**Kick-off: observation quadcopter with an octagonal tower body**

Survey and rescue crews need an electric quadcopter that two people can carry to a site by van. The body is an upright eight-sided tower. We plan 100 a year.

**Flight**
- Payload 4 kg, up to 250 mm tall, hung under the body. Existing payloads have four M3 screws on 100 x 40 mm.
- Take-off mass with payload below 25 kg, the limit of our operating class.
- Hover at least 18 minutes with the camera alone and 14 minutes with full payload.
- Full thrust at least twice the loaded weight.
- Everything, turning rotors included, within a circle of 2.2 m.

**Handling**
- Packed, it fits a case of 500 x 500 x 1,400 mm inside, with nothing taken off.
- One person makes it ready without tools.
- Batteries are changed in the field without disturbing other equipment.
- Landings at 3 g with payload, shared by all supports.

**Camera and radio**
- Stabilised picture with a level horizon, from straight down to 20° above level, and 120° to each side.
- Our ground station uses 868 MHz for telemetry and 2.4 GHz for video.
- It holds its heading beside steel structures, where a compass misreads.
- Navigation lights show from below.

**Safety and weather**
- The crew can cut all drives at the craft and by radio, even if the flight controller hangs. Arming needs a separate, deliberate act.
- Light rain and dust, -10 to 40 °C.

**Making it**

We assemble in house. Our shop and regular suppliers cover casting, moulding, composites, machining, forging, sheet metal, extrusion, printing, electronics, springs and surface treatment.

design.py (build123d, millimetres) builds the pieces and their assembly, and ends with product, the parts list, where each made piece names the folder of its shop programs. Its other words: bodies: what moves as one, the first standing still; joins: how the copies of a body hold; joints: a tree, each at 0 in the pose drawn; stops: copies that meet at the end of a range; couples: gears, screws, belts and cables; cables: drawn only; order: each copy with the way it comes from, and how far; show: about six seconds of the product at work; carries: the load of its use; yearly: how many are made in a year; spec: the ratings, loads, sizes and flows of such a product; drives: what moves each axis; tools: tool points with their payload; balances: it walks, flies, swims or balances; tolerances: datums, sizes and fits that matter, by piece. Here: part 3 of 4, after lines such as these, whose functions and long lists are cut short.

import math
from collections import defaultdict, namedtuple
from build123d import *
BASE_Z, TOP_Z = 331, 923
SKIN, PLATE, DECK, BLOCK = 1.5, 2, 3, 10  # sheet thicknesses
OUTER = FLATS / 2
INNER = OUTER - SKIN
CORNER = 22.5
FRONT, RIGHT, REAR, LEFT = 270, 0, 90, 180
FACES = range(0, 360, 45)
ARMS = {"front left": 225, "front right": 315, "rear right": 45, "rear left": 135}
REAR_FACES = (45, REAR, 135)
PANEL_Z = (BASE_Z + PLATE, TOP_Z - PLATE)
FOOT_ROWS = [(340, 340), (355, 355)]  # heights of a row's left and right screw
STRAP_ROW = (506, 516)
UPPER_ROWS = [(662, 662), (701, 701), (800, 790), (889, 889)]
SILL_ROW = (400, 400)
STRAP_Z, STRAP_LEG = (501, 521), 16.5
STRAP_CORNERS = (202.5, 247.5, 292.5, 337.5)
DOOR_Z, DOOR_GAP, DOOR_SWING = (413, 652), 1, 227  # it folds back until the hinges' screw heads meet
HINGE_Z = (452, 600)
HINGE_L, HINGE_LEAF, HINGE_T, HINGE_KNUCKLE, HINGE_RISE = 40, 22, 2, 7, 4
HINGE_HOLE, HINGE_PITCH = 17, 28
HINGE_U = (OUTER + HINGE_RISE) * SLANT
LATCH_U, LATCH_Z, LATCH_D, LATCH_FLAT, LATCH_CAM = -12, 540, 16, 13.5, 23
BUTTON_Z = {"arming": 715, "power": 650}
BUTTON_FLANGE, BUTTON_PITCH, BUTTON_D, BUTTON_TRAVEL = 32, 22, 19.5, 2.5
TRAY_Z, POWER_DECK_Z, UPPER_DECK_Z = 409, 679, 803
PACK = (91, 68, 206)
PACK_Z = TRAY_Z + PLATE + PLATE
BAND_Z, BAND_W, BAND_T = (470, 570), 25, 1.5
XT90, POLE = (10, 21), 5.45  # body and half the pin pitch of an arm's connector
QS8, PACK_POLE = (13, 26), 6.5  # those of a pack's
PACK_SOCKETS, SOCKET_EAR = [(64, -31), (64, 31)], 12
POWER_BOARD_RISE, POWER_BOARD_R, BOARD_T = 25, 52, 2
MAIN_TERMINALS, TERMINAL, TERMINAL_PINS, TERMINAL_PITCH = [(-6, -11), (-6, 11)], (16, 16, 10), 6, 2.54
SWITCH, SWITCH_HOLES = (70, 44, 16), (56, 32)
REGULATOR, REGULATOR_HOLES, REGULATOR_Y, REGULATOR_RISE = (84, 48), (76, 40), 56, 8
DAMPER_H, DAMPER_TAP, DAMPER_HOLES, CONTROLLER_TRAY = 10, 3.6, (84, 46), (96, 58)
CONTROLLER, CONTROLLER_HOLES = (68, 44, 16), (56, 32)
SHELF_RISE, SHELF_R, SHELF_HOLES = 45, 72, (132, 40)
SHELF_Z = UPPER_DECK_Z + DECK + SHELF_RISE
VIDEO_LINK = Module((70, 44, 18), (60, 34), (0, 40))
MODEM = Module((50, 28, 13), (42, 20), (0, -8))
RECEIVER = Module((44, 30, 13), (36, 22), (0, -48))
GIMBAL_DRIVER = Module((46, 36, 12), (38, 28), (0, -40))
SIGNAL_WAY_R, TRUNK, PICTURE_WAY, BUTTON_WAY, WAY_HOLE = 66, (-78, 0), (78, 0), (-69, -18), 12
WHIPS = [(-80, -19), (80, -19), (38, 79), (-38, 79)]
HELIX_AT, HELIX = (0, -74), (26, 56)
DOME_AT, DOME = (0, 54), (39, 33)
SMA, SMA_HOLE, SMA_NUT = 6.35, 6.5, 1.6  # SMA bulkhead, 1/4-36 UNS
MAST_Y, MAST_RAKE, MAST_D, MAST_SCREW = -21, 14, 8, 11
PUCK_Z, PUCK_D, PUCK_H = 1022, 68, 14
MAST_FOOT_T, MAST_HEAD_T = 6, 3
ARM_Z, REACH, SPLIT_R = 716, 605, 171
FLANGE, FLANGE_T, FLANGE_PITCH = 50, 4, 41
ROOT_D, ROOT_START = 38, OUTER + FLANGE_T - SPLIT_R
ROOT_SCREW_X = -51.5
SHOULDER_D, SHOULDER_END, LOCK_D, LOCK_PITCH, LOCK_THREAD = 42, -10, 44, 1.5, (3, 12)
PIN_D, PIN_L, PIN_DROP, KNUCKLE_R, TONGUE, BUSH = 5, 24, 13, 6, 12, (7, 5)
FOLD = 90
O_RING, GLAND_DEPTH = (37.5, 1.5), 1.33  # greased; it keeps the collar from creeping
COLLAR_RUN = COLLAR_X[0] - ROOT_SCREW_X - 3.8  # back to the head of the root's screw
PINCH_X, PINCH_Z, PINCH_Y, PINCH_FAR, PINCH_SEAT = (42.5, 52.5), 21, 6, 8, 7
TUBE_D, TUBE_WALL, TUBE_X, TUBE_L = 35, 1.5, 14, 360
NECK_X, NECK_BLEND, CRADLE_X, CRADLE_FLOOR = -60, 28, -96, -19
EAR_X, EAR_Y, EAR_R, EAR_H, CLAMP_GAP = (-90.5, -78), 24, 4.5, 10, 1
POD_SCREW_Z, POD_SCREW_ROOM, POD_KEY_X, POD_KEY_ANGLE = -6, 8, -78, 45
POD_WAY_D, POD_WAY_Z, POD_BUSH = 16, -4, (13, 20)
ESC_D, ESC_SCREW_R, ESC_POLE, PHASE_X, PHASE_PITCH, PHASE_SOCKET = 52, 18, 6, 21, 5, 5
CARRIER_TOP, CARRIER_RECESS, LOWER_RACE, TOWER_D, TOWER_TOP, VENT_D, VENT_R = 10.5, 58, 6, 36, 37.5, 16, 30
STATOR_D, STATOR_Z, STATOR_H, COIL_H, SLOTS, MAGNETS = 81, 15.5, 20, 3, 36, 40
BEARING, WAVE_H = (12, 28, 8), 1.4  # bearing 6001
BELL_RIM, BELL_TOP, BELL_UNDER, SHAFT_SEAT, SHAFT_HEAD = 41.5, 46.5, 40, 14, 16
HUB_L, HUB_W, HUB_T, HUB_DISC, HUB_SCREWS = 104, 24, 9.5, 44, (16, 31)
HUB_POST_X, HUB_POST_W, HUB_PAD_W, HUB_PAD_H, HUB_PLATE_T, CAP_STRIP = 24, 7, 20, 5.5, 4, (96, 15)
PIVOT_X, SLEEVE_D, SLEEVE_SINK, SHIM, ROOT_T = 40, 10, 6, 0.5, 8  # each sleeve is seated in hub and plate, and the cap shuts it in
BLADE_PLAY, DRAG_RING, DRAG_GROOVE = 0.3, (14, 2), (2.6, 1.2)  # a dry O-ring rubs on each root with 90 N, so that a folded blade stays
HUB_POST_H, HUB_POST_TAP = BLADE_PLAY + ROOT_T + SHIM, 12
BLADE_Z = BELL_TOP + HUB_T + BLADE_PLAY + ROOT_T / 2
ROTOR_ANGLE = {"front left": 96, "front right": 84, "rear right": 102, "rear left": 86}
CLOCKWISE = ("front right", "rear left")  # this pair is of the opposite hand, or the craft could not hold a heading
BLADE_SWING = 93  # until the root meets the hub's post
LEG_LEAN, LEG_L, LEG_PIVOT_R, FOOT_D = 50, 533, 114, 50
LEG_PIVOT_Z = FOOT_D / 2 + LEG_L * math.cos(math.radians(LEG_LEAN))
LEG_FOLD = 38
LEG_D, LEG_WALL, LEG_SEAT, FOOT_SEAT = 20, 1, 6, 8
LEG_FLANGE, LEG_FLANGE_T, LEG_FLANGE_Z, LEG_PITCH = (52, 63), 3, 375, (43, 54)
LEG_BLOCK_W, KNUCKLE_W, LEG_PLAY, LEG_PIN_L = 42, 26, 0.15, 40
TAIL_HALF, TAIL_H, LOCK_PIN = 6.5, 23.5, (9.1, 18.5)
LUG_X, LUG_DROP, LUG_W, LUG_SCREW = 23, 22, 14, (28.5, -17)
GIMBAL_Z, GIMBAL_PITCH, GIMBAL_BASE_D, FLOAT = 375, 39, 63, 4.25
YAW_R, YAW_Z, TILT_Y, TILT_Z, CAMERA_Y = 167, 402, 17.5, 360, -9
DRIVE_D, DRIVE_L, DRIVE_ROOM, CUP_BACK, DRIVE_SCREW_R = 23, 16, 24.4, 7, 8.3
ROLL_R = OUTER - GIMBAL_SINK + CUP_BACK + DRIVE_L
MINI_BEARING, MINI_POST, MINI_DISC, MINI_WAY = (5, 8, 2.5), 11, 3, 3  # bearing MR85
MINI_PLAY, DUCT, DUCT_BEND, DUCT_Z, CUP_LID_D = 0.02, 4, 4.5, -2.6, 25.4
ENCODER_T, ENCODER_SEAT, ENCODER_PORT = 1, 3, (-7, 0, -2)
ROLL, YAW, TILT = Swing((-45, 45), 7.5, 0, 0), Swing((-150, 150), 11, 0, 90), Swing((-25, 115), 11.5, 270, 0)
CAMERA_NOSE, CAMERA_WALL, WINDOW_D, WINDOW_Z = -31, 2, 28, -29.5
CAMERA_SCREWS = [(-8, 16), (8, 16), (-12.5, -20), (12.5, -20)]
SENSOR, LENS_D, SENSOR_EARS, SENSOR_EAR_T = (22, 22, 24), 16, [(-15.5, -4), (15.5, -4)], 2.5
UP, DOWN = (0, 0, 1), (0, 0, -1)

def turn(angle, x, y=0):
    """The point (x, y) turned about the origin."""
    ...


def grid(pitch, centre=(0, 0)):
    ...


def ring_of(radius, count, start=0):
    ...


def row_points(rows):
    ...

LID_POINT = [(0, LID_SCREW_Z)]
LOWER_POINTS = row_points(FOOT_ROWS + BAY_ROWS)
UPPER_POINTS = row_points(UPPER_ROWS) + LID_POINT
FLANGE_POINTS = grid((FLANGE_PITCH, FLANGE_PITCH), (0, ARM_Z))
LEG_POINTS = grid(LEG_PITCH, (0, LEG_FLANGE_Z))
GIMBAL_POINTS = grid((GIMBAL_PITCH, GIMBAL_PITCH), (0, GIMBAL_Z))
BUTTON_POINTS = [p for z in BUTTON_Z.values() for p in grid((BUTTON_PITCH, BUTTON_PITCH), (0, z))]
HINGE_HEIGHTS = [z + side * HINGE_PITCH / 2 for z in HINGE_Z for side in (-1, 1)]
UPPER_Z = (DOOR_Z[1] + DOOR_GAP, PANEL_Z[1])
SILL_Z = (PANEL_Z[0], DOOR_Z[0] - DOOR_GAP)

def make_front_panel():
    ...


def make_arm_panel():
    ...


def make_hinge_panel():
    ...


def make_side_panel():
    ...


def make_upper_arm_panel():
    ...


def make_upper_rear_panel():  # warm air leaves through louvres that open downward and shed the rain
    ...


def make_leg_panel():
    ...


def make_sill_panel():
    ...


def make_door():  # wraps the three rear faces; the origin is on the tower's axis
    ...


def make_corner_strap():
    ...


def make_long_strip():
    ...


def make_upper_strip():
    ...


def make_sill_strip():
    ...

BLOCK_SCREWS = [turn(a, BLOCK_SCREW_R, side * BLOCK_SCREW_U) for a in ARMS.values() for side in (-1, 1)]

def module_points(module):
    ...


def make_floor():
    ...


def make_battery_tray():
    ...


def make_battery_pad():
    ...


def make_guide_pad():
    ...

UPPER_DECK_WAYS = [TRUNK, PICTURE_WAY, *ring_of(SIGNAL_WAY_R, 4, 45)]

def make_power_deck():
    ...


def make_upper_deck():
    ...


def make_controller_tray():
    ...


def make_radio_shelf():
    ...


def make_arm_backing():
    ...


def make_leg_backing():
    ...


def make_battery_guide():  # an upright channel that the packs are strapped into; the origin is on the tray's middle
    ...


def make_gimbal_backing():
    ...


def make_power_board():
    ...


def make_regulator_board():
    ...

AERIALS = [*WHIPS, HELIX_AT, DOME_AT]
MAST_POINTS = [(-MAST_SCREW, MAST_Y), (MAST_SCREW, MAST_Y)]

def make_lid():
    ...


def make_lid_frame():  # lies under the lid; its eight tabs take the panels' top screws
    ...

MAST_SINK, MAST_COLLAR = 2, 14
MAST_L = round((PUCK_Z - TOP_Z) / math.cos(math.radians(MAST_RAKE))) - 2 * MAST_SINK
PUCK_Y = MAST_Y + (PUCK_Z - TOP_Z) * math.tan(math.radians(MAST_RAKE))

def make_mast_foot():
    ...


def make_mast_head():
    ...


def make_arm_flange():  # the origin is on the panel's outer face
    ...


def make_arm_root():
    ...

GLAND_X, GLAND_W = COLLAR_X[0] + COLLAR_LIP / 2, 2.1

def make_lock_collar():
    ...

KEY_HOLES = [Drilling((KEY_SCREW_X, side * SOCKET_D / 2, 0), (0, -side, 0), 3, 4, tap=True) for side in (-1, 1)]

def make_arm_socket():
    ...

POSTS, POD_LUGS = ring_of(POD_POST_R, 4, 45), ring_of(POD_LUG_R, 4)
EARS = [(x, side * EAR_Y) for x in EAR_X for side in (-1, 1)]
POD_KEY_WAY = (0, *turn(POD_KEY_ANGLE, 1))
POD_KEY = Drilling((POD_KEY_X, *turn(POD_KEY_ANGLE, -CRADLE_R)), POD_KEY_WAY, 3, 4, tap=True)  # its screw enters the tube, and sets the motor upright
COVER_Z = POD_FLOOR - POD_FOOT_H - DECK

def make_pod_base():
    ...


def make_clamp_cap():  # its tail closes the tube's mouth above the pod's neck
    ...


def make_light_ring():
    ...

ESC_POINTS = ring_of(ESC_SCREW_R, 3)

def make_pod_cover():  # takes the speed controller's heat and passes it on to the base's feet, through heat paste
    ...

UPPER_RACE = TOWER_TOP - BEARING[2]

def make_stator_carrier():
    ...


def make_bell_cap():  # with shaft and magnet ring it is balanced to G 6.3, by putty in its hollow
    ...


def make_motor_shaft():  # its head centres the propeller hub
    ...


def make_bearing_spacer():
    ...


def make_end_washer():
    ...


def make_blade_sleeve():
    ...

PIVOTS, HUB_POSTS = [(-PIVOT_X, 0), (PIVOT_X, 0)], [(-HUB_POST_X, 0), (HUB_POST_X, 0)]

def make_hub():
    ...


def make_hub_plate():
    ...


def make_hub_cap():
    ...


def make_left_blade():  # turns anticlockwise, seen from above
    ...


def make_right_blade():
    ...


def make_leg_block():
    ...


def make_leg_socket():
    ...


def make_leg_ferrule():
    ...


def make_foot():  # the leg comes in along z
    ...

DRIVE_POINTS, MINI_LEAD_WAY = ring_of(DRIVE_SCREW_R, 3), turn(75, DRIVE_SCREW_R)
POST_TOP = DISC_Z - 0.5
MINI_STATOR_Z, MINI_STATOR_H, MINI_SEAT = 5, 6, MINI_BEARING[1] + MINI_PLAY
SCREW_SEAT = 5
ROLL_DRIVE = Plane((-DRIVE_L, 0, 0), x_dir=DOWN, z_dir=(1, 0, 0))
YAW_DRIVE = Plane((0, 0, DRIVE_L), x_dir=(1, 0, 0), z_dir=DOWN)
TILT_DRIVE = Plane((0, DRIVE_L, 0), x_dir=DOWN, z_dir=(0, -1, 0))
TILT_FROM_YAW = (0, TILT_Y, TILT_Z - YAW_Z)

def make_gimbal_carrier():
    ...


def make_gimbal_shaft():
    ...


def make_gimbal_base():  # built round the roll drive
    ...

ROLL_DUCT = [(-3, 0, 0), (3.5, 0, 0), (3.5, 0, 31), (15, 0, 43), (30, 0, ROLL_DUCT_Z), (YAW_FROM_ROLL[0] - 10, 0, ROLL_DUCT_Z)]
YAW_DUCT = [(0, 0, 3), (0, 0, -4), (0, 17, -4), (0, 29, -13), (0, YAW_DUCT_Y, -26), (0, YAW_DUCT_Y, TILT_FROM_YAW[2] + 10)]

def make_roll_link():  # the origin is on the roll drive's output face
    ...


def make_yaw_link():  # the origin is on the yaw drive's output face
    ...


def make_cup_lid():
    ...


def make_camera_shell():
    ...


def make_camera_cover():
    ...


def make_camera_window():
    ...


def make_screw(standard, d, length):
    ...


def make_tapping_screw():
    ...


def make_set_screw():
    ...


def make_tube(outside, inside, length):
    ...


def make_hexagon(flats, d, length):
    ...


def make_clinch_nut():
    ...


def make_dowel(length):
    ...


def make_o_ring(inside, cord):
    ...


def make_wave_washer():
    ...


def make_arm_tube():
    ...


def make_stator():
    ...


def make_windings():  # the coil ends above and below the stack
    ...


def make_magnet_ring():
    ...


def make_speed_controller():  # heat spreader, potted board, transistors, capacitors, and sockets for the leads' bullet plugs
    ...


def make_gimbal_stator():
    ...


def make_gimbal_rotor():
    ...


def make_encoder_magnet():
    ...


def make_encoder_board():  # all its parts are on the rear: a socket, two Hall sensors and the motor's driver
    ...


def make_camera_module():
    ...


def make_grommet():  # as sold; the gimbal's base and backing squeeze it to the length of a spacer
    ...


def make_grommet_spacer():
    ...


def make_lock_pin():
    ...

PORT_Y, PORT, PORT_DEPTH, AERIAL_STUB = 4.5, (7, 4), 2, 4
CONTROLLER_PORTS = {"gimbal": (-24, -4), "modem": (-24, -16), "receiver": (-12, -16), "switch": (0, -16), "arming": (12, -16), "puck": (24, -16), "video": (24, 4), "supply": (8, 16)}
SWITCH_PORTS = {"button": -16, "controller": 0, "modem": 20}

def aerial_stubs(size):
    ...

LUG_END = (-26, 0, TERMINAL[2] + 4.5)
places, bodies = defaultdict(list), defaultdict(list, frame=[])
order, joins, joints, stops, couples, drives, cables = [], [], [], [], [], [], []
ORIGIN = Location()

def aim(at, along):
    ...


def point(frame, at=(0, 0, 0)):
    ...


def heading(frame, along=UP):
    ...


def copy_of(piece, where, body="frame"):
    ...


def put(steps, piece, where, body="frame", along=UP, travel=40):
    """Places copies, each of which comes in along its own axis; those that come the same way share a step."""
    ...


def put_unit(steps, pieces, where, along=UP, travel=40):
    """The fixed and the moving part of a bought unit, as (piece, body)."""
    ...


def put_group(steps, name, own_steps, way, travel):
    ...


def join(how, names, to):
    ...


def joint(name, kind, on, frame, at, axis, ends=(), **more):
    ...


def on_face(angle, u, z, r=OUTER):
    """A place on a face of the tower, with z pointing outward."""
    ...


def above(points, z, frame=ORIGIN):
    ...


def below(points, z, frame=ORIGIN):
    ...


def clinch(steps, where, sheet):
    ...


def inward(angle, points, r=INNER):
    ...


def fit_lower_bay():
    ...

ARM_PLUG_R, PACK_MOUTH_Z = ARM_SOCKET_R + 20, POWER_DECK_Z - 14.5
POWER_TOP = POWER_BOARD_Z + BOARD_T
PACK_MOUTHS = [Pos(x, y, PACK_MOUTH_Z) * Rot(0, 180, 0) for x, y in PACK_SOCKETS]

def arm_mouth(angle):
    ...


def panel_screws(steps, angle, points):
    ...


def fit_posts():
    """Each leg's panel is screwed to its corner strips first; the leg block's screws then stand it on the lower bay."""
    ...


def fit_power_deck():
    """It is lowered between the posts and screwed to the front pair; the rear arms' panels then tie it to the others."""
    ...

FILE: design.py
def fit_avionics_deck():
    top = UPPER_DECK_Z + DECK
    deck, tray, shelf = [], [], []
    put(deck, "Upper deck", Pos(0, 0, UPPER_DECK_Z))
    join("snap", put(deck, "Cable grommet", above(UPPER_DECK_WAYS, UPPER_DECK_Z)), "Upper deck-1")
    put(deck, "Damper", above(grid(DAMPER_HOLES), top))
    put(deck, "Standoff M3x8", above(grid(REGULATOR_HOLES, (0, REGULATOR_Y)), top))
    put(deck, "Standoff M3x45", above(grid(SHELF_HOLES), top), travel=60)
    put(deck, "Screw M3x6", below(grid(DAMPER_HOLES) + grid(REGULATOR_HOLES, (0, REGULATOR_Y)), UPPER_DECK_Z))
    put(deck, "Screw M3x8", below(grid(SHELF_HOLES), UPPER_DECK_Z))
    put(deck, "Power switch", below([(0, 0)], UPPER_DECK_Z))
    put(deck, "Screw M3x8", above(grid(SWITCH_HOLES), top), travel=60)
    put(deck, "Regulator board", Pos(0, REGULATOR_Y, top + REGULATOR_RISE), travel=60)
    put(deck, "Screw M3x6", above(grid(REGULATOR_HOLES, (0, REGULATOR_Y)), top + REGULATOR_RISE + BOARD_T), travel=60)
    put(tray, "Controller tray", Pos(0, 0, top + DAMPER_H))
    put(tray, "Flight controller", Pos(0, 0, top + DAMPER_H + PLATE))
    put(tray, "Screw M3x6", below(grid(CONTROLLER_HOLES), top + DAMPER_H))
    put_group(deck, "flight controller", tray, UP, 60)
    put(deck, "Screw M3x5", above(grid(DAMPER_HOLES), top + DAMPER_H + PLATE), travel=60)
    put(shelf, "Radio shelf", Pos(0, 0, SHELF_Z))
    for piece, module in (("Video link", VIDEO_LINK), ("Modem", MODEM), ("Heading receiver", RECEIVER)):
        put(shelf, piece, Pos(*module.at, SHELF_Z + PLATE))
        put(shelf, "Screw M3x8", below(module_points(module), SHELF_Z))
    put_group(deck, "radio shelf", shelf, UP, 30)
    put(deck, "Screw M3x8", above(grid(SHELF_HOLES), SHELF_Z + PLATE))
    put_group(order, "avionics deck", deck, UP, TOP_Z - UPPER_DECK_Z + SWITCH[2] + 10)
    put(order, "Screw M3x8", above(BLOCK_SCREWS, top), travel=80)


def fit_drive(steps, frame, fixed, moving, swing):
    """One gimbal motor with its bearings and encoder, built aside and set into its cup."""
    motor, rotor, output = [], [], frame * Rot(0, 0, swing.clock)
    carrier = put(motor, "Gimbal carrier", frame, fixed)
    join("press", put(motor, "Lead bush", frame * Pos(*MINI_LEAD_WAY), fixed, DOWN), carrier)
    races = [put_unit(motor, [("Gimbal bearing outer", fixed), ("Gimbal bearing inner", moving)], frame * Pos(0, 0, z), way)
             for z, way in ((0, DOWN), (POST_TOP - MINI_BEARING[2], UP))]
    coil = put(motor, "Gimbal stator", frame * Pos(0, 0, MINI_STATOR_Z), fixed)
    shaft = put(rotor, "Gimbal shaft", output, moving)
    magnets = put(rotor, "Gimbal rotor", frame, moving, DOWN)
    put_group(motor, moving + " rotor", rotor, heading(frame), 30)
    # all four rings slide into place, and are bonded while a 3 N weight on the magnet's hub takes up the bearings' play
    join("glue", [coil, *(outer for outer, _ in races)], carrier)
    join("glue", [magnets, *(inner for _, inner in races), put(motor, "Encoder magnet", frame, moving, DOWN)], shaft)
    put(steps, "Encoder board", frame, fixed)
    put_group(steps, moving + " motor", motor, heading(frame), 30)
    put(steps, "Screw M2x6", below(DRIVE_POINTS, -ENCODER_SEAT, frame), fixed)
    # 0.05 N m/A, at 0.4 and 0.75 A; at full speed the windings make 0.3 V
    drives.append({"joint": moving, "by": [coil, magnets], "rated": 0.02, "peak": 0.037, "speed": 360, "brake": False})


NOSE = Rot(0, 0, FRONT)
ROLL_AT, YAW_AT = NOSE * Pos(ROLL_R, 0, GIMBAL_Z), NOSE * Pos(YAW_R, 0, YAW_Z)
TILT_AT, CAMERA_AT = YAW_AT * Pos(TILT_FROM_YAW), NOSE * Pos(YAW_R, CAMERA_Y, TILT_Z)
ROLL_FRAME, YAW_FRAME, TILT_FRAME = ROLL_AT * ROLL_DRIVE.location, YAW_AT * YAW_DRIVE.location, TILT_AT * TILT_DRIVE.location


def front_group():
    front, base = [], []
    panel_name = put(front, "Front panel", on_face(FRONT, 0, PANEL_Z[0], INNER))
    clinch(front, inward(FRONT, BUTTON_POINTS), panel_name)
    join("snap", put(front, "Grommet", [on_face(FRONT, *p) for p in GIMBAL_POINTS]), panel_name)
    put(front, "Grommet spacer", [on_face(FRONT, *p, INNER - FLOAT) for p in GIMBAL_POINTS])
    for name, z in BUTTON_Z.items():
        at = on_face(FRONT, 0, z)
        pair = put_unit(front, [("Button body", "frame"), ("Button cap", name + " button")], at)
        joint(name + " button", "slide", "frame", at, (0, 0, 0), DOWN, [(BUTTON_TRAVEL, pair)], range=[0, BUTTON_TRAVEL])
    put(front, "Screw M3x8", [on_face(FRONT, *p, OUTER + DECK) for p in BUTTON_POINTS])
    put(base, "Gimbal base", ROLL_FRAME)
    fit_drive(base, ROLL_FRAME, "frame", "gimbal roll", ROLL)
    put_group(front, "gimbal base", base, heading(ROLL_FRAME), 30)
    put(front, "Gimbal backing", on_face(FRONT, 0, GIMBAL_Z, INNER - FLOAT - DECK), along=DOWN)
    put(front, "Button screw M3x16", [on_face(FRONT, *p, OUTER + FLOAT + DECK) for p in GIMBAL_POINTS])
    return front


def fit_front():
    put_group(order, "front panel", front_group(), heading(NOSE, (1, 0, 0)), 60)
    panel_screws(order, FRONT, LOWER_POINTS + row_points(UPPER_ROWS))
    put(order, "Sill panel", on_face(REAR, 0, SILL_Z[0], INNER))
    panel_screws(order, REAR, row_points(FOOT_ROWS + [SILL_ROW]))


def close_sides():
    """These three faces stay open until the leads of lid and arms are plugged in, and come off alone for service."""
    hinged = []
    clinch_at = inward(LEFT, [(HINGE_HOLE - HINGE_U, z) for z in HINGE_HEIGHTS])
    clinch(hinged, clinch_at, put(hinged, "Hinge panel", on_face(LEFT, 0, PANEL_Z[0], INNER)))
    put_group(order, "hinge panel", hinged, (-1, 0, 0), 30)
    panel_screws(order, LEFT, LOWER_POINTS + UPPER_POINTS)
    put(order, "Side panel", on_face(RIGHT, 0, PANEL_Z[0], INNER))
    panel_screws(order, RIGHT, LOWER_POINTS + UPPER_POINTS)
    put(order, "Upper rear panel", on_face(REAR, 0, UPPER_Z[0], INNER))
    panel_screws(order, REAR, UPPER_POINTS)
    for corner in STRAP_CORNERS:
        put(order, "Corner strap", Rot(0, 0, corner) * Pos(0, 0, STRAP_Z[0]), along=(1, 0, 0))
        put(order, "Screw M3x8", [on_face(corner - math.copysign(CORNER, u), u, z, OUTER + SKIN) for u, z in row_points([STRAP_ROW])])


MAST_AT = Pos(0, MAST_Y, TOP_Z) * Rot(-MAST_RAKE, 0, 0)
AERIAL_Z = PANEL_Z[1] - SKIN


def fit_lid():
    lid, puck = [], []
    frame = put(lid, "Lid frame", Pos(0, 0, PANEL_Z[1]))
    clinch(lid, [at for a in FACES for at in inward(a, LID_POINT, INNER - SKIN)] + below(MAST_POINTS, AERIAL_Z), frame)
    put(lid, "Lid", Pos(0, 0, PANEL_Z[1]))
    put(lid, "Aerial socket", above(AERIALS, AERIAL_Z), along=DOWN)
    put(lid, "Aerial nut", above(AERIALS, TOP_Z))
    foot = put(lid, "Mast foot", Pos(0, MAST_Y, TOP_Z))
    put(lid, "Screw M3x12", above(MAST_POINTS, TOP_Z + MAST_FOOT_T))
    mast = put(lid, "Mast", MAST_AT * Pos(0, 0, MAST_SINK))
    head = put(puck, "Mast head", Pos(0, PUCK_Y, PUCK_Z) * Rot(180, 0, 0))
    put(puck, "Puck", Pos(0, PUCK_Y, PUCK_Z))
    put(puck, "Screw M3x8", below([(x, PUCK_Y) for x, _ in MAST_POINTS], PUCK_Z - MAST_HEAD_T))
    put(lid, "Helix", above([HELIX_AT], TOP_Z + SMA_NUT), travel=120)
    put(lid, "Dome", above([DOME_AT], TOP_Z + SMA_NUT), travel=120)
    put(lid, "Whip", above(WHIPS, TOP_Z + SMA_NUT), travel=120)
    put_group(lid, "puck", puck, heading(MAST_AT), 40)
    join("glue", [foot, head], mast)
    put_group(order, "lid", lid, UP, 40)
    for a in (FRONT, *ARMS.values()):
        panel_screws(order, a, LID_POINT)


def pod_group(side, pod):
    arm, rotor = side + " arm", side + " rotor"
    steps, motor, bell = [], [], []
    spin = pod * Rot(0, 0, ROTOR_ANGLE[side])
    carrier = put(motor, "Stator carrier", pod, arm)
    lower = put_unit(motor, [("Motor bearing outer", arm), ("Motor bearing inner", rotor)], pod * Pos(0, 0, LOWER_RACE), DOWN)
    put(motor, "Bearing spacer", pod * Pos(0, 0, LOWER_RACE + BEARING[2]), rotor)
    put(motor, "Wave washer", pod * Pos(0, 0, UPPER_RACE - WAVE_H), arm)
    upper = put_unit(motor, [("Motor bearing outer", arm), ("Motor bearing inner", rotor)], pod * Pos(0, 0, UPPER_RACE))
    coil = put_unit(motor, [("Stator", arm), ("Windings", arm)], pod * Pos(0, 0, STATOR_Z))[0]
    cap = put(bell, "Bell cap", spin, rotor)
    shaft = put(bell, "Motor shaft", spin, rotor, travel=50)
    magnets = put(bell, "Magnet ring", spin, rotor, DOWN)
    put_group(motor, side + " bell", bell, UP, 50)
    put(motor, "End washer", spin * Pos(0, 0, LOWER_RACE - PLATE), rotor, DOWN)
    put(motor, "Button screw M5x10", below([(0, 0)], LOWER_RACE - PLATE, spin), rotor)
    join("press", lower[0], carrier)
    join("press", [lower[1], upper[1], cap], shaft)
    join("glue", coil, carrier)
    join("glue", magnets, cap)
    base = put(steps, "Pod base", pod, arm)
    join("press", put(steps, "Pod bush", pod * aim((NECK_X, 0, POD_WAY_Z), (1, 0, 0)), arm, DOWN, 70), base)
    put_group(steps, side + " motor", motor, UP, 30)
    put(steps, "Screw M4x16", below(POSTS, POD_SCREW_Z, pod), arm)
    joint(rotor, "hinge", arm, pod, (0, 0, STATOR_Z), UP)
    drives.append({"joint": rotor, "by": [coil, magnets], "rated": 2.5, "peak": 6, "speed": 4300 * 6, "brake": False})  # 0.095 N m/A, 4,300 rpm on full packs
    return steps


def cover_group(arm, pod):
    steps = []
    cover = put(steps, "Pod cover", pod * Pos(0, 0, COVER_Z), arm)
    join("glue", put(steps, "Light ring", pod * Pos(0, 0, COVER_Z + DECK), arm), cover)
    put(steps, "Speed controller", pod * Pos(0, 0, COVER_Z + DECK), arm)
    put(steps, "Countersunk screw M3x8", below(ESC_POINTS, COVER_Z, pod), arm)
    return steps


UNLOCKED = -round(COLLAR_RUN / LOCK_PITCH * 360)
PIN_OUT = LEG_BLOCK_W + 6


def fit_arm(side, angle):
    arm, out = side + " arm", (1, 0, 0)
    fold, pod = Rot(0, 0, angle) * Pos(SPLIT_R, 0, ARM_Z), Rot(0, 0, angle) * Pos(REACH, 0, ARM_Z)
    steps, collar_steps = [], []
    socket = put(steps, "Arm socket", fold, arm)
    join("press", put(steps, "Fold bush", [fold * aim((0, way * (TONGUE / 2 - BUSH[1]), -PIN_DROP), (0, way, 0)) for way in (-1, 1)], arm), socket)
    root = put(steps, "Arm root", fold, along=(-1, 0, 0))
    join("press", put(steps, "Fold pin", fold * aim((0, -PIN_L / 2, -PIN_DROP), (0, 1, 0))), root)
    collar = put(collar_steps, "Lock collar", fold, side + " collar")
    put(collar_steps, "O-ring", fold * aim((GLAND_X, 0, 0), (-1, 0, 0)), side + " collar")
    put_group(steps, side + " collar", collar_steps, heading(fold, (-1, 0, 0)), 90)
    join("glue", root, put(steps, "Arm flange", Rot(0, 0, angle) * Pos(OUTER, 0, ARM_Z), along=(-1, 0, 0)))
    screw = put(steps, "Button screw M4x8", fold * Pos(ROOT_SCREW_X, 0, ROOT_D / 2))
    tube = put(steps, "Arm tube", fold * Pos(TUBE_X, 0, 0) * Rot(0, 90, 0), arm, travel=60)
    put(steps, "Set screw", [fold * aim(h.at, -Vector(h.along)) for h in KEY_HOLES], arm)
    put(steps, "Screw M3x14", [fold * aim((x, PINCH_Y, PINCH_Z), (0, 1, 0)) for x in PINCH_X], arm)
    put_group(steps, side + " pod", pod_group(side, pod), heading(fold, out), 60)
    put(steps, "Set screw", pod * aim(POD_KEY.at, -Vector(POD_KEY_WAY)), arm)
    cap = put(steps, "Clamp cap", pod, arm, travel=70)
    put(steps, "Screw M4x25", above(EARS, EAR_H, pod), arm, travel=60)
    join("clamp", [socket, cap, f"Pod base-{len(places['Pod base'])}"], tube)
    # the leads are fed in at the flange, bullet plugs first, and plugged into the speed controller before the cover closes the pod
    put_group(steps, side + " pod cover", cover_group(arm, pod), DOWN, 30)
    put(steps, "Countersunk screw M3x10", below(POD_LUGS, COVER_Z, pod), arm)
    # their XT90 plug goes ahead of the arm through the hole for the flange's pilot; sprung contacts hold it
    join("press", put(order, "Arm plug", arm_mouth(angle), travel=70), f"Arm power socket-{len(places['Arm plug'])}")
    put_group(order, arm, steps, heading(fold, out), 50)
    for u, z in FLANGE_POINTS:  # each is brought in beside the arm's root
        at = on_face(angle, u, z, OUTER + FLANGE_T)
        order.append({"put": [copy_of("Button screw M4x14", at)], "path": [heading(at, (0, 0, 20)), heading(at, (math.copysign(80, u), 0, 0))]})
    # the collar turns and slides on the root; the socket's thread ties the one to the other
    joint(side + " collar", "turn-slide", "frame", fold, (0, 0, 0), out, range={"slide": [-COLLAR_RUN, 0], "turn": [UNLOCKED, 0]})
    stops.extend({"joint": side + " collar.slide", "at": at, "between": [collar, met]} for at, met in ((0, root), (-COLLAR_RUN, screw)))
    couples.append({"follows": side + " collar.slide", "drive": side + " collar.turn", "ratio": LOCK_PITCH / 360, "between": [collar, socket]})
    joint(arm, "hinge", "frame", fold, (0, 0, -PIN_DROP), (0, 1, 0), [(0, [socket, root]), (FOLD, [socket, root])], range=[0, FOLD], lifted=True,
          after={side + " collar.turn": UNLOCKED, side + " pin": PIN_OUT, side + " leg": LEG_FOLD}, holds_by=[collar, socket])


def leg_pivot(angle):
    return Rot(0, 0, angle) * Pos(LEG_PIVOT_R, 0, LEG_PIVOT_Z)


def fit_leg_root(side, angle):
    leg, steps, pivot = side + " leg", [], leg_pivot(angle)
    block = put(steps, "Leg block", pivot)
    socket = put(steps, "Leg socket", pivot * Rot(0, 90 - LEG_LEAN, 0), leg, (*turn(90 - LEG_LEAN, 1)[:1], 0, turn(90 - LEG_LEAN, 1)[1]))
    join("press", put(steps, "Leg pivot", pivot * aim((0, -LEG_PIN_L / 2, 0), (0, 1, 0)), travel=60), block)
    pin = put(steps, "Lock pin", pivot * aim((LOCK_PIN[0], LEG_BLOCK_W / 2, LOCK_PIN[1]), (0, 1, 0)), side + " pin", travel=60)
    put_group(order, side + " leg root", steps, heading(pivot, (1, 0, 0)), 30)
    put(order, "Button screw M4x14", [on_face(angle, *p, OUTER + LEG_FLANGE_T) for p in LEG_POINTS], travel=60)
    joint(side + " pin", "slide", "frame", pivot, (LOCK_PIN[0], 0, LOCK_PIN[1]), (0, 1, 0), [(0, [pin, block])], range=[0, PIN_OUT], comes_out=True)
    joint(leg, "hinge", "frame", pivot, (0, 0, 0), (0, 1, 0), [(0, [socket, block]), (LEG_FOLD, [socket, block])], range=[0, LEG_FOLD], lifted=True,
          after={side + " pin": PIN_OUT}, holds_by=[pin, socket])

def fit_leg(side, angle):
    leg, strut, lean = side + " leg", [], leg_pivot(angle) * Rot(0, 90 - LEG_LEAN, 0)
    root = lean * aim((LEG_SEAT, 0, 0), (1, 0, 0))
    tube = put(strut, "Leg tube", root, leg)
    join("glue", put(strut, "Leg ferrule", root, leg, DOWN, 60), tube)
    join("glue", put(strut, "Foot", lean * aim((LEG_L, 0, 0), (-1, 0, 0)), leg, DOWN, 50), tube)
    put_group(order, leg, strut, heading(lean, (1, 0, 0)), 50)
    put(order, "Screw M4x14", lean * Pos(LUG_SCREW[0], -LUG_W / 2, LUG_SCREW[1]) * Rot(90, 0, 0), leg, travel=25)
    join("clamp", f"Leg socket-{len(places['Leg tube'])}", tube)


def fit_gimbal():
    links = []
    for piece, at, body, carried, own, next_frame, swing, next_swing in (("Roll link", ROLL_AT, "gimbal roll", "gimbal yaw", ROLL_FRAME, YAW_FRAME, ROLL, YAW),
                                                                          ("Yaw link", YAW_AT, "gimbal yaw", "gimbal pitch", YAW_FRAME, TILT_FRAME, YAW, TILT)):
        link = []
        links.append(put(link, piece, at, body))
        fit_drive(link, next_frame, body, carried, next_swing)
        put_group(order, piece.lower(), link, heading(own), 30)
        put(order, "Screw M2x8", above(DRIVE_POINTS, DRIVE_L + SCREW_SEAT, own * Rot(0, 0, swing.clock)), body)
    body, left = "gimbal pitch", (0, -1, 0)
    shell = put(order, "Camera shell", CAMERA_AT, body, left, 30)
    put(order, "Screw M2x8", above(DRIVE_POINTS, DRIVE_L + SCREW_SEAT, TILT_FRAME), body)
    put(order, "Camera module", CAMERA_AT, body, left)
    put(order, "Tapping screw", [CAMERA_AT * aim((x, -SENSOR_EAR_T, z), left) for x, z in SENSOR_EARS], body)
    put(order, "Camera window", CAMERA_AT * Pos(0, 0, WINDOW_Z), body, left)
    put(order, "Camera cover", CAMERA_AT, body, left, 30)
    put(order, "Tapping screw", [CAMERA_AT * aim((x, -2.5, z), left) for x, z in CAMERA_SCREWS], body)
    for link, frame, body in zip(links, (YAW_FRAME, TILT_FRAME), ("gimbal roll", "gimbal yaw")):  # on silicone, once the leads are plugged in
        join("glue", put(order, "Cup lid", frame * Pos(0, 0, -CUP_BACK), body, DOWN, 20), link)
    for name, on, at, axis, swing, pair in (("gimbal roll", "frame", ROLL_AT, (1, 0, 0), ROLL, [links[0], "Gimbal base-1"]),
                                            ("gimbal yaw", "gimbal roll", YAW_AT, UP, YAW, links), ("gimbal pitch", "gimbal yaw", TILT_AT, left, TILT, [shell, links[1]])):
        joint(name, "hinge", on, at, (0, 0, 0), axis, [(end, pair) for end in swing.range], range=list(swing.range))


def fit_packs_and_door():
    packs = [put(order, "Battery pack", Pos(0, side * PACK[1] / 2, PACK_Z), along=(0, 1, 0), travel=180) for side in (-1, 1)]
    for z in BAND_Z:
        strap = copy_of("Battery strap", Pos(0, 0, z))
        order.append({"put": [strap], "in_place": "tied"})
        joins.extend([strap, held, "tie"] for held in (*packs, "Battery guide-1"))
    for k, plug in enumerate(put(order, "Pack plug", PACK_MOUTHS, travel=30)):
        join("press", plug, f"Pack socket-{k + 1}")  # held by sprung contacts, and pulled by hand
    steps, lock, hinged = [], on_face(REAR_FACES[0], LATCH_U, LATCH_Z), REAR_FACES[2]
    door = put(steps, "Door", Pos(0, 0, DOOR_Z[0]), "door")
    clinch(steps, inward(hinged, [(HINGE_U - HINGE_HOLE, z) for z in HINGE_HEIGHTS]), door)
    barrel = put(steps, "Latch body", lock, "door", travel=20)
    put(steps, "Latch nut", lock * Pos(0, 0, -SKIN - 2.5), "door", DOWN)
    cam = put(steps, "Latch cam", lock, "latch", DOWN, 20)
    join("glue", put(steps, "Latch wing", lock, "latch", travel=20), cam)
    order.extend([{"group": "door", "steps": steps}, {"put": ["@door"], "path": [[-8, 8, 0], [0, 80, 0]]}])  # the cam hooks in last
    for z in HINGE_Z:
        leaves = [copy_of("Hinge fixed leaf", on_face(LEFT, -HINGE_U, z, OUTER + HINGE_RISE)), copy_of("Hinge door leaf", on_face(hinged, HINGE_U, z, OUTER + HINGE_RISE), "door")]
        order.append({"put": leaves, "from": [*turn(LEFT - CORNER, 1), 0], "travel": 30})
    fixed = put(order, "Button screw M3x6", [on_face(LEFT, HINGE_HOLE - HINGE_U, z, OUTER + HINGE_T) for z in HINGE_HEIGHTS])
    moving = put(order, "Button screw M3x6", [on_face(hinged, HINGE_U - HINGE_HOLE, z, OUTER + HINGE_T) for z in HINGE_HEIGHTS], "door")
    joint("door", "hinge", "frame", on_face(LEFT, -HINGE_U, HINGE_Z[0], OUTER + HINGE_RISE), (0, 0, 0), (0, 1, 0), [(DOOR_SWING, [moving[0], fixed[0]])],
          range=[0, DOOR_SWING], after={"latch": 90})
    joint("latch", "hinge", "door", lock, (0, 0, 0), UP, range=[0, 90], holds_by=[cam, barrel])


def fit_propeller(side, angle):
    rotor = side + " rotor"
    spin = Rot(0, 0, angle) * Pos(REACH, 0, ARM_Z) * Rot(0, 0, ROTOR_ANGLE[side])
    top, steps = BELL_TOP + HUB_T, []
    hub = put(steps, "Hub", spin * Pos(0, 0, BELL_TOP), rotor)
    join("press", put(steps, "Blade sleeve", above(PIVOTS, top - SLEEVE_SINK, spin), rotor), hub)
    put_group(order, side + " hub", steps, UP, 40)
    put(order, "Screw M3x8", above(grid(HUB_SCREWS), BELL_TOP + DECK, spin), rotor)
    rings = put(order, "Drag ring", above(PIVOTS, top + (BLADE_PLAY - DRAG_GROOVE[1]) / 2, spin), rotor)
    for k, ring in enumerate(reversed(rings)):
        name, at = f"{side} blade {k + 1}", spin * Rot(0, 0, 180 * k) * Pos(0, 0, BLADE_Z)
        made = put(order, "Right blade" if side in CLOCKWISE else "Left blade", at, name)
        joint(name, "hinge", rotor, at, (PIVOT_X, 0, 0), UP, [(way * BLADE_SWING, [made, hub]) for way in (-1, 1)], range=[-BLADE_SWING, BLADE_SWING], holds_by=[ring, made])
    top += HUB_POST_H
    put(order, "Blade washer", above(PIVOTS, top - SHIM, spin), rotor)
    put(order, "Hub plate", spin * Pos(0, 0, top), rotor)
    put(order, "Hub cap", spin * Pos(0, 0, top + HUB_PLATE_T), rotor)
    put(order, "Screw M4x16", above(HUB_POSTS, top + HUB_PLATE_T + SKIN, spin), rotor)


fit_lower_bay()
fit_posts()
fit_power_deck()
fit_avionics_deck()
fit_front()
fit_lid()
for side, angle in ARMS.items():
    fit_arm(side, angle)
close_sides()
for side, angle in ARMS.items():
    fit_leg(side, angle)
fit_gimbal()
fit_packs_and_door()
for side, angle in ARMS.items():
    fit_propeller(side, angle)


# ---- Wiring
# Battery rail, 44.4 V (50.4 full), 50 A in hover (65 with the payload) and 230 A in bursts of full thrust: two 6S packs in series,
#   through the pack sockets, 6 AWG leads, the power switch with its fuse and current sensor, and the power board's 320 A terminals.
#   On every power plug plus is the flat side, minus the bevelled one.
# Both blue buttons are momentary. The lower one toggles the power switch by its on/off input, and so cuts all drives. With the rotors
#   turning, the modem's output opens it by its off input, through a lead of its own, whatever the flight controller does.
#   The upper button, held for two seconds, lets the flight controller be armed by radio; every power-up clears that.
# Each rotor motor: three phase leads from the 80 A speed controller in its pod, which takes two 12 AWG leads from the power
#   board and a signal lead from the flight controller. At the pod all three end in bullet plugs, plus a pin and minus a sleeve, which
#   pass the arm's ways one by one. The phase leads are laced into a bow beside the shaft's end, so that the pod's cover hangs 50 mm
#   below it while they are plugged in. The motors have no brake or encoder.
# 12 V, 3 A, from the regulator board: video link and gimbal driver. 5 V, 3 A, behind a fuse of its own: flight controller, and
#   through it modem, heading receiver and puck. The lid's leads lie in loops, so that it lifts by 100 mm while they are plugged in.
#   At the regulator board no lead fits another voltage's socket: the battery's is a JST XH, 12 V a Micro-Fit, 5 V a four-way JST PH.
# Gimbal: four round leads from the gimbal driver, three of them through the hollow shafts. One goes to each motor's module (12 V,
#   0.75 A, return and two bus cores), which reads the angle and passes three leads on to its stator; one goes to the camera (5 V,
#   return and two micro-coaxial cores). Their crimped contacts are threaded through, and then clipped into the plugs' housings.
def wire(d, colour, frame, *way):
    """A cable along straight runs with round corners; a body's name among the points holds for those after it."""
    body, spots = "frame", []
    for item in way:
        if isinstance(item, str):
            body = item
        else:
            spots.append((body, Vector(point(frame, item))))
    runs = [b - a for (_, a), (_, b) in zip(spots, spots[1:])]
    need = [0, *(math.tan(math.radians(a.get_angle(b)) / 2) for a, b in zip(runs, runs[1:])), 0]
    through = [(*spots[0], runs[0])]
    for k in range(1, len(runs)):
        if need[k] < 1e-3:
            through.append((*spots[k], runs[k]))
            continue
        radius = min(max(5 * d, 3), *(0.98 * runs[j].length / (need[j] + need[j + 1]) for j in (k - 1, k)))
        through += [(spots[k][0], spots[k][1] + run.normalized() * (sign * radius * need[k]), run) for sign, run in ((-1, runs[k - 1]), (1, runs[k]))]
    through.append((*spots[-1], runs[-1]))
    cables.append({"d": d, "finish": colour + " rubber", "through": [[b, [round(v, 2) for v in p], [round(v, 4) for v in t.normalized()]] for b, p, t in through]})


MAIN_LEAD, ARM_LEAD, PHASE_LEAD, SIGNAL_LEAD, COAX, GIMBAL_LEAD, FOLD_SLEEVE = 8, 4.2, 3, 2.5, 1.8, 0.9, 10.5
PHASE_BOW, PHASE_LAY, COIL_TAIL = [(6, 20, 3.3), (-9, 20, 1)], 3.8, (-33, -1)  # the bow's corners, the leads' pitch in it, and where they rise to the windings
LID_LOOP, DOME_LOOP = [(40, -14), (40, 14)], [(-60, -14), (-60, 14)]  # corners of a coaxial lead's loop under the lid
DECK_TOP = UPPER_DECK_Z + DECK
CONTROLLER_Z = DECK_TOP + DAMPER_H + PLATE
CONTROLLER_PORT, CONTROLLER_TOP = CONTROLLER_Z + CONTROLLER[2] / 2, CONTROLLER_Z + CONTROLLER[2]
SWITCH_PORT, SWITCH_END = UPPER_DECK_Z - SWITCH[2] / 2, SWITCH[0] / 2 - PORT_DEPTH
REGULATOR_TOP = DECK_TOP + REGULATOR_RISE + BOARD_T
REGULATOR_PORTS = {"gimbal": (-26, -20), "video": (-12, -20), "controller": (12, -20), "battery": (26, -20)}
AUX_PORT, TRUNK_SIDE = (20, 0), 1.4


def port(module, end, side):
    return (module.at[0] + end * (module.size[0] / 2 - PORT_DEPTH), module.at[1] + side * PORT_Y,
            (PANEL_Z[0] if module is GIMBAL_DRIVER else SHELF_Z + PLATE) + module.size[2] / 2)


def from_controller(name):
    """Up out of one of the flight controller's top sockets."""
    return [(*CONTROLLER_PORTS[name], CONTROLLER_TOP + rise) for rise in (-PORT_DEPTH, 10)]


def into_switch(name):
    return [(SWITCH_PORTS[name], y, SWITCH_PORT) for y in (-56, PORT_DEPTH - SWITCH[1] / 2)]


def shifted(p, dx=0, dy=0, dz=0):
    return (p[0] + dx, p[1] + dy, p[2] + dz)


def through_arm(side, y, z):
    """From the flange to the pod; the waves in the tube are the slack for folding."""
    waves = [(SPLIT_R + 62 + 35 * k, y, ARM_Z + z + 11 * (-1) ** k) for k in range(8)]
    return [(SPLIT_R - 22, y, ARM_Z + z), side + " arm", (SPLIT_R + 25, y, ARM_Z + z), *waves, (REACH + NECK_X - 15, y, ARM_Z + POD_WAY_Z + z), (REACH - 44, y, ARM_Z + POD_WAY_Z + z)]


def wire_arms():
    esc = ARM_Z + COVER_Z + DECK + 6.5
    for side, angle in ARMS.items():
        frame = Rot(0, 0, angle)
        for sign, colour in ((-1, "red"), (1, "black")):
            wire(ARM_LEAD, colour, frame, (ARM_PLUG_R + 14, sign * POLE, POWER_TOP + 5), (OUTER, sign * POLE, POWER_TOP + 5),
                 *through_arm(side, sign * 2.3, -1.5), *((REACH - x, sign * ESC_POLE, esc + 6) for x in (28, 16)))
        x, y = turn(angle, SIGNAL_WAY_R)
        start = [(math.copysign(CONTROLLER[0] / 2 - PORT_DEPTH, x), math.copysign(PORT_Y, y)), (math.copysign(49, x), math.copysign(PORT_Y, y))]
        wire(SIGNAL_LEAD, "white", frame, *[(*turn(-angle, *p), CONTROLLER_PORT) for p in start], (SIGNAL_WAY_R, 0, CONTROLLER_PORT), (SIGNAL_WAY_R, 0, ARM_Z + 18),
             (OUTER - 6, 0, ARM_Z + 3), *through_arm(side, 0, 3), *((REACH - x, 0, esc + 6) for x in (28, 16)))
        wire(FOLD_SLEEVE, "black", frame, (SPLIT_R - 22, 0, ARM_Z), side + " arm", (SPLIT_R + 25, 0, ARM_Z))
        for k in (-1, 0, 1):
            lay, (first, second) = PHASE_LAY * k, PHASE_BOW
            plug = [(PHASE_X, PHASE_PITCH * k, z) for z in (esc - ARM_Z, esc - ARM_Z + PHASE_SOCKET, first[2])]
            tail = [shifted((*COIL_TAIL, z), dy=lay) for z in (second[2], STATOR_Z - COIL_H)]
            wire(PHASE_LEAD, "black", frame * Pos(REACH, 0, ARM_Z), side + " arm", *plug, shifted(first, lay / 2, lay), shifted(second, -lay / 3, lay), *tail)


def wire_power():
    lead_z, plug_z, pin_z = PACK_Z + PACK[2] + 5, PACK_MOUTH_Z - 14, PACK_MOUTH_Z + 20
    for (x, y), colour in zip(PACK_SOCKETS, ("red", "black")):
        side = math.copysign(1, y)
        for pole, own in ((-PACK_POLE, "red"), (PACK_POLE, "black")):
            wire(MAIN_LEAD, own, ORIGIN, (36, side * PACK[1] / 2 + pole, lead_z), (x, y + pole, lead_z), (x, y + pole, plug_z))
        wire(MAIN_LEAD, colour, ORIGIN, (x, y + side * PACK_POLE, pin_z), (x, y + side * PACK_POLE, 718), (x, side * PORT_Y, 755), (x, side * PORT_Y, SWITCH_PORT), (SWITCH_END, side * PORT_Y, SWITCH_PORT))
    for (x, y), colour in zip(MAIN_TERMINALS, ("red", "black")):
        side, lug = math.copysign(PORT_Y, y), shifted(LUG_END, x, y, POWER_TOP)
        wire(MAIN_LEAD, colour, ORIGIN, (-SWITCH_END, side, SWITCH_PORT), (-60, side, SWITCH_PORT), (-60, y, lug[2]), lug)
    x, y = PACK_SOCKETS[1][0], PACK_SOCKETS[1][1] - PACK_POLE
    wire(MAIN_LEAD, "blue", ORIGIN, (x, -y, pin_z), (x, -y, pin_z + 28), (x, y, pin_z + 28), (x, y, pin_z))
    at = {name: (x, REGULATOR_Y + y, REGULATOR_TOP) for name, (x, y) in REGULATOR_PORTS.items()}
    up = {name: (*p[:2], 842) for name, p in at.items()}
    video, gimbal = port(VIDEO_LINK, -1, -1), port(GIMBAL_DRIVER, -1, 1)
    beside, trunk = turn(45, SIGNAL_WAY_R, SIGNAL_LEAD + 0.1), (TRUNK[0], TRUNK_SIDE)
    wire(SIGNAL_LEAD, "red", ORIGIN, (*AUX_PORT, POWER_TOP), (*AUX_PORT, 745), (*beside, 775), (*beside, 842), up["battery"], at["battery"])
    wire(SIGNAL_LEAD, "red", ORIGIN, *from_controller("supply"), shifted(up["controller"], dz=2), at["controller"])
    wire(SIGNAL_LEAD, "red", ORIGIN, at["video"], shifted(up["video"], dz=-5), (-48, 14, 837), (-48, 14, video[2]), shifted(video, -14), video)
    wire(SIGNAL_LEAD, "red", ORIGIN, at["gimbal"], up["gimbal"], (*trunk, 842), (*trunk, 380), shifted(gimbal, -30), gimbal)


def wire_signals():
    run = from_controller("gimbal")[-1][2]
    serial, picture = port(GIMBAL_DRIVER, -1, -1), port(GIMBAL_DRIVER, 1, 1)
    modem, kill, receiver, link = port(MODEM, -1, -1), port(MODEM, 1, 1), port(RECEIVER, -1, 1), port(VIDEO_LINK, 1, -1)
    wire(SIGNAL_LEAD, "white", ORIGIN, *from_controller("gimbal"), (TRUNK[0], -TRUNK_SIDE, run), (TRUNK[0], -TRUNK_SIDE, 380), shifted(serial, -30), serial)
    wire(SIGNAL_LEAD, "white", ORIGIN, *from_controller("modem"), (-46, -14, run), (-46, -14, modem[2]), modem)
    wire(SIGNAL_LEAD, "white", ORIGIN, *from_controller("receiver"), (-50, -32, run), (-50, -32, receiver[2]), shifted(receiver, -12), receiver)
    wire(SIGNAL_LEAD, "white", ORIGIN, *from_controller("video"), (48, 14, run), (48, 14, link[2]), shifted(link, 14), link)
    video = port(VIDEO_LINK, 1, 1)
    wire(SIGNAL_LEAD, "blue", ORIGIN, picture, shifted(picture, 30), (*PICTURE_WAY, 380), (*PICTURE_WAY, 875), shifted(video, 24), video)
    wire(SIGNAL_LEAD, "black", ORIGIN, *from_controller("puck"), (52, -21, run), (52, -21, 880), (52, 45, 880), (25, 45, 900), (0, MAST_Y - 2, 900), (0, MAST_Y, TOP_Z), (0, PUCK_Y, PUCK_Z))
    wire(SIGNAL_LEAD, "white", ORIGIN, *from_controller("switch"), (SWITCH_PORTS["controller"], -56, run), *into_switch("controller"))
    wire(SIGNAL_LEAD, "red", ORIGIN, kill, shifted(kill, 23), (46, kill[1], run - 4), (SWITCH_PORTS["modem"], -56, run - 4), *into_switch("modem"))
    back, x, z = 30 - OUTER, CONTROLLER_PORTS["arming"][0], BUTTON_Z["arming"] + 5
    wire(SIGNAL_LEAD, "yellow", ORIGIN, *from_controller("arming"), (x, -56, run), (x, -56, 770), (0, -44, 745), (0, -44, z), (0, back, z))
    x, z = SWITCH_PORTS["button"], BUTTON_Z["power"]
    wire(SIGNAL_LEAD, "yellow", ORIGIN, (0, back, z), (0, -45, z), (*BUTTON_WAY, z + 8), (*BUTTON_WAY, 750), (x, -56, 775), *into_switch("button"))
    for k, (at, module, end) in enumerate(zip(AERIALS, (MODEM, MODEM, VIDEO_LINK, VIDEO_LINK, RECEIVER, RECEIVER), (0, 1, 1, 0, 0, 1))):
        stub = shifted(aerial_stubs(module.size)[end], *module.at, SHELF_Z + PLATE + AERIAL_STUB)
        away, z = math.degrees(math.atan2(-at[1], -at[0])), 884 + 2 * k
        loop = [(*p, z) for p in (DOME_LOOP if at == DOME_AT else [turn(away, *q) for q in LID_LOOP])]
        wire(COAX, "brown", ORIGIN, stub, (*stub[:2], z), *loop, (*at, z), (*at, AERIAL_Z - 9))


def through_drive(frame, fixed, moving, side):
    """From a link's duct over the encoder, and round into the hollow shaft, where the lead lies loose and twists."""
    return [fixed, *(point(frame, (x, side, z)) for x, z in ((-17, DUCT_Z - 0.5), (0, -4.8), (0, -1.6))), moving]


def wire_gimbal():
    feed, step = port(GIMBAL_DRIVER, 1, -1), GIMBAL_LEAD + 0.05

    def start(k, x, y):
        end = shifted(feed, dy=k * step)
        return [end, shifted(end, 14), (20 + k * step, -58, GIMBAL_Z - 10), point(ROLL_FRAME, (x, y, -28))]

    def to_yaw(k):
        side = k * step
        return [*start(k, 0, side), point(ROLL_FRAME, (0, side, 0)), "gimbal roll", *(point(ROLL_AT, shifted(p, dy=side)) for p in ROLL_DUCT[:-1])]

    def to_tilt(k, side):
        return [*to_yaw(k), *through_drive(YAW_FRAME, "gimbal roll", "gimbal yaw", -side), *(point(YAW_AT, shifted(p, side)) for p in YAW_DUCT[:-2])]

    def plugged(frame):
        return [point(frame, shifted(ENCODER_PORT, x)) for x in (-9, 0)]

    bend = shifted(ENCODER_PORT, -3.6)
    wire(GIMBAL_LEAD, "orange", ORIGIN, *start(2, bend[0], 0), point(ROLL_FRAME, bend), point(ROLL_FRAME, ENCODER_PORT))
    wire(GIMBAL_LEAD, "orange", ORIGIN, *to_yaw(-1), *plugged(YAW_FRAME))
    wire(GIMBAL_LEAD, "orange", ORIGIN, *to_tilt(1, step / 2), *plugged(TILT_FRAME))
    wire(GIMBAL_LEAD, "black", ORIGIN, *to_tilt(0, -step / 2), *through_drive(TILT_FRAME, "gimbal yaw", "gimbal pitch", 0), point(CAMERA_AT, (0, SENSOR[1] / 2 - 2, 0)))
    for frame, body in ((ROLL_FRAME, "frame"), (YAW_FRAME, "gimbal roll"), (TILT_FRAME, "gimbal yaw")):
        for at in ring_of(0.4, 3):
            wire(0.6, "red", frame * Pos(*MINI_LEAD_WAY) * Pos(*at), body, (0, 0, -ENCODER_T), (0, 0, MINI_STATOR_Z))


wire_arms()
wire_power()
wire_signals()
wire_gimbal()


def copies(piece, shape):
    return [at * shape for at in places[piece]]


if __name__ == "__main__":
    assembly = Compound(children=[
        *copies("Front panel", make_front_panel()),  # Front panel
        *copies("Arm panel", make_arm_panel()),  # Arm panel
        *copies("Hinge panel", make_hinge_panel()),  # Hinge panel
        *copies("Side panel", make_side_panel()),  # Side panel
        *copies("Upper arm panel", make_upper_arm_panel()),  # Upper arm panel
        *copies("Upper rear panel", make_upper_rear_panel()),  # Upper rear panel
        *copies("Leg panel", make_leg_panel()),  # Leg panel
        *copies("Sill panel", make_sill_panel()),  # Sill panel
        *copies("Door", make_door()),  # Door
        *copies("Corner strap", make_corner_strap()),  # Corner strap
        *copies("Long strip", make_long_strip()),  # Long strip
        *copies("Upper strip", make_upper_strip()),  # Upper strip
        *copies("Sill strip", make_sill_strip()),  # Sill strip
        *copies("Floor", make_floor()),  # Floor
        *copies("Battery tray", make_battery_tray()),  # Battery tray
        *copies("Battery pad", make_battery_pad()),  # Battery pad
        *copies("Guide pad", make_guide_pad()),  # Guide pad
        *copies("Battery guide", make_battery_guide()),  # Battery guide
        *copies("Power deck", make_power_deck()),  # Power deck
        *copies("Upper deck", make_upper_deck()),  # Upper deck
        *copies("Controller tray", make_controller_tray()),  # Controller tray
        *copies("Radio shelf", make_radio_shelf()),  # Radio shelf
        *copies("Arm backing", make_arm_backing()),  # Arm backing
        *copies("Leg backing", make_leg_backing()),  # Leg backing
        *copies("Gimbal backing", make_gimbal_backing()),  # Gimbal backing
        *copies("Power board", make_power_board()),  # Power board
        *copies("Regulator board", make_regulator_board()),  # Regulator board
        *copies("Lid", make_lid()),  # Lid
        *copies("Lid frame", make_lid_frame()),  # Lid frame
        *copies("Mast foot", make_mast_foot()),  # Mast foot
        *copies("Mast head", make_mast_head()),  # Mast head
        *copies("Arm flange", make_arm_flange()),  # Arm flange
        *copies("Arm root", make_arm_root()),  # Arm root
        *copies("Lock collar", make_lock_collar()),  # Lock collar
        *copies("Arm socket", make_arm_socket()),  # Arm socket
        *copies("Pod base", make_pod_base()),  # Pod base
        *copies("Clamp cap", make_clamp_cap()),  # Clamp cap
        *copies("Light ring", make_light_ring()),  # Light ring
        *copies("Pod cover", make_pod_cover()),  # Pod cover
        *copies("Stator carrier", make_stator_carrier()),  # Stator carrier
        *copies("Bell cap", make_bell_cap()),  # Bell cap
        *copies("Motor shaft", make_motor_shaft()),  # Motor shaft
        *copies("Bearing spacer", make_bearing_spacer()),  # Bearing spacer
        *copies("End washer", make_end_washer()),  # End washer
        *copies("Blade sleeve", make_blade_sleeve()),  # Blade sleeve
        *copies("Hub", make_hub()),  # Hub
        *copies("Hub plate", make_hub_plate()),  # Hub plate
        *copies("Hub cap", make_hub_cap()),  # Hub cap
        *copies("Leg block", make_leg_block()),  # Leg block
        *copies("Leg socket", make_leg_socket()),  # Leg socket
        *copies("Leg ferrule", make_leg_ferrule()),  # Leg ferrule
        *copies("Foot", make_foot()),  # Foot
        *copies("Gimbal carrier", make_gimbal_carrier()),  # Gimbal carrier
        *copies("Gimbal shaft", make_gimbal_shaft()),  # Gimbal shaft
        *copies("Gimbal base", make_gimbal_base()),  # Gimbal base
        *copies("Roll link", make_roll_link()),  # Roll link
        *copies("Yaw link", make_yaw_link()),  # Yaw link
        *copies("Cup lid", make_cup_lid()),  # Cup lid
        *copies("Camera shell", make_camera_shell()),  # Camera shell
        *copies("Camera cover", make_camera_cover()),  # Camera cover
        *copies("Camera window", make_camera_window()),  # Camera window
        *copies("Screw M2x6", make_screw("ISO4762", 2, 6)),  # Screw M2x6
        *copies("Screw M2x8", make_screw("ISO4762", 2, 8)),  # Screw M2x8
        *copies("Screw M3x5", make_screw("ISO4762", 3, 5)),  # Screw M3x5
        *copies("Screw M3x6", make_screw("ISO4762", 3, 6)),  # Screw M3x6
        *copies("Screw M3x8", make_screw("ISO4762", 3, 8)),  # Screw M3x8
        *copies("Screw M3x12", make_screw("ISO4762", 3, 12)),  # Screw M3x12
        *copies("Screw M3x14", make_screw("ISO4762", 3, 14)),  # Screw M3x14
        *copies("Screw M4x14", make_screw("ISO4762", 4, 14)),  # Screw M4x14
        *copies("Screw M4x16", make_screw("ISO4762", 4, 16)),  # Screw M4x16
        *copies("Screw M4x25", make_screw("ISO4762", 4, 25)),  # Screw M4x25
        *copies("Button screw M3x6", make_screw("ISO7380", 3, 6)),  # Button screw M3x6
        *copies("Button screw M3x16", make_screw("ISO7380", 3, 16)),  # Button screw M3x16
        *copies("Button screw M4x8", make_screw("ISO7380", 4, 8)),  # Button screw M4x8
        *copies("Button screw M4x14", make_screw("ISO7380", 4, 14)),  # Button screw M4x14
        *copies("Button screw M5x10", make_screw("ISO7380", 5, 10)),  # Button screw M5x10
        *copies("Countersunk screw M3x8", make_screw("ISO10642", 3, 8)),  # Countersunk screw M3x8
        *copies("Countersunk screw M3x10", make_screw("ISO10642", 3, 10)),  # Countersunk screw M3x10
        *copies("Low screw M5x10", make_screw("LOW", 5, 10)),  # Low screw M5x10
        *copies("Tapping screw", make_tapping_screw()),  # Tapping screw
        *copies("Set screw", make_set_screw()),  # Set screw
        *copies("Clinch nut", make_clinch_nut()),  # Clinch nut
        *copies("Standoff M3x8", make_hexagon(5.5, 3, REGULATOR_RISE)),  # Standoff M3x8
        *copies("Standoff M3x25", make_hexagon(5.5, 3, POWER_BOARD_RISE)),  # Standoff M3x25
        *copies("Standoff M3x45", make_hexagon(5.5, 3, SHELF_RISE)),  # Standoff M3x45
        *copies("Fold pin", make_dowel(PIN_L)),  # Fold pin
        *copies("Leg pivot", make_dowel(LEG_PIN_L)),  # Leg pivot
        *copies("Fold bush", make_tube(BUSH[0], PIN_D + 0.04, BUSH[1])),  # Fold bush
        *copies("Drag ring", make_o_ring(*DRAG_RING)),  # Drag ring
        *copies("O-ring", make_o_ring(*O_RING)),  # O-ring
        *copies("Lock pin", make_lock_pin()),  # Lock pin
        *copies("Arm tube", make_arm_tube()),  # Arm tube
        *copies("Leg tube", make_tube(LEG_D, LEG_D - 2 * LEG_WALL, LEG_L + FOOT_SEAT - LEG_SEAT)),  # Leg tube
        *copies("Mast", make_tube(MAST_D, MAST_D - 2, MAST_L)),  # Mast
        *copies("Motor bearing outer", make_tube(BEARING[1], 17.3, BEARING[2])),  # Motor bearing outer
        *copies("Motor bearing inner", make_tube(17.1, BEARING[0], BEARING[2])),  # Motor bearing inner
        *copies("Wave washer", make_wave_washer()),  # Wave washer
        *copies("Stator", make_stator()),  # Stator
        *copies("Windings", make_windings()),  # Windings
        *copies("Magnet ring", make_magnet_ring()),  # Magnet ring
        *copies("Speed controller", make_speed_controller()),  # Speed controller
        *copies("Pod bush", make_tube(POD_WAY_D + 0.4, *POD_BUSH)),  # Pod bush
        *copies("Left blade", make_left_blade()),  # Left blade
        *copies("Right blade", make_right_blade()),  # Right blade
        *copies("Blade washer", make_tube(20, SLEEVE_D + 0.5, SHIM)),  # Blade washer
        *copies("Gimbal bearing outer", make_tube(MINI_BEARING[1], 6.3, MINI_BEARING[2])),  # Gimbal bearing outer
        *copies("Gimbal bearing inner", make_tube(6.2, MINI_BEARING[0], MINI_BEARING[2])),  # Gimbal bearing inner
        *copies("Gimbal stator", make_gimbal_stator()),  # Gimbal stator
        *copies("Gimbal rotor", make_gimbal_rotor()),  # Gimbal rotor
        *copies("Encoder magnet", make_encoder_magnet()),  # Encoder magnet
        *copies("Encoder board", make_encoder_board()),  # Encoder board
        *copies("Camera module", make_camera_module()),  # Camera module
        *copies("Grommet", make_grommet()),  # Grommet
        *copies("Grommet spacer", make_grommet_spacer()),  # Grommet spacer
        *copies("Lead bush", make_tube(2.5, 1.5, MINI_DISC)),  # Lead bush
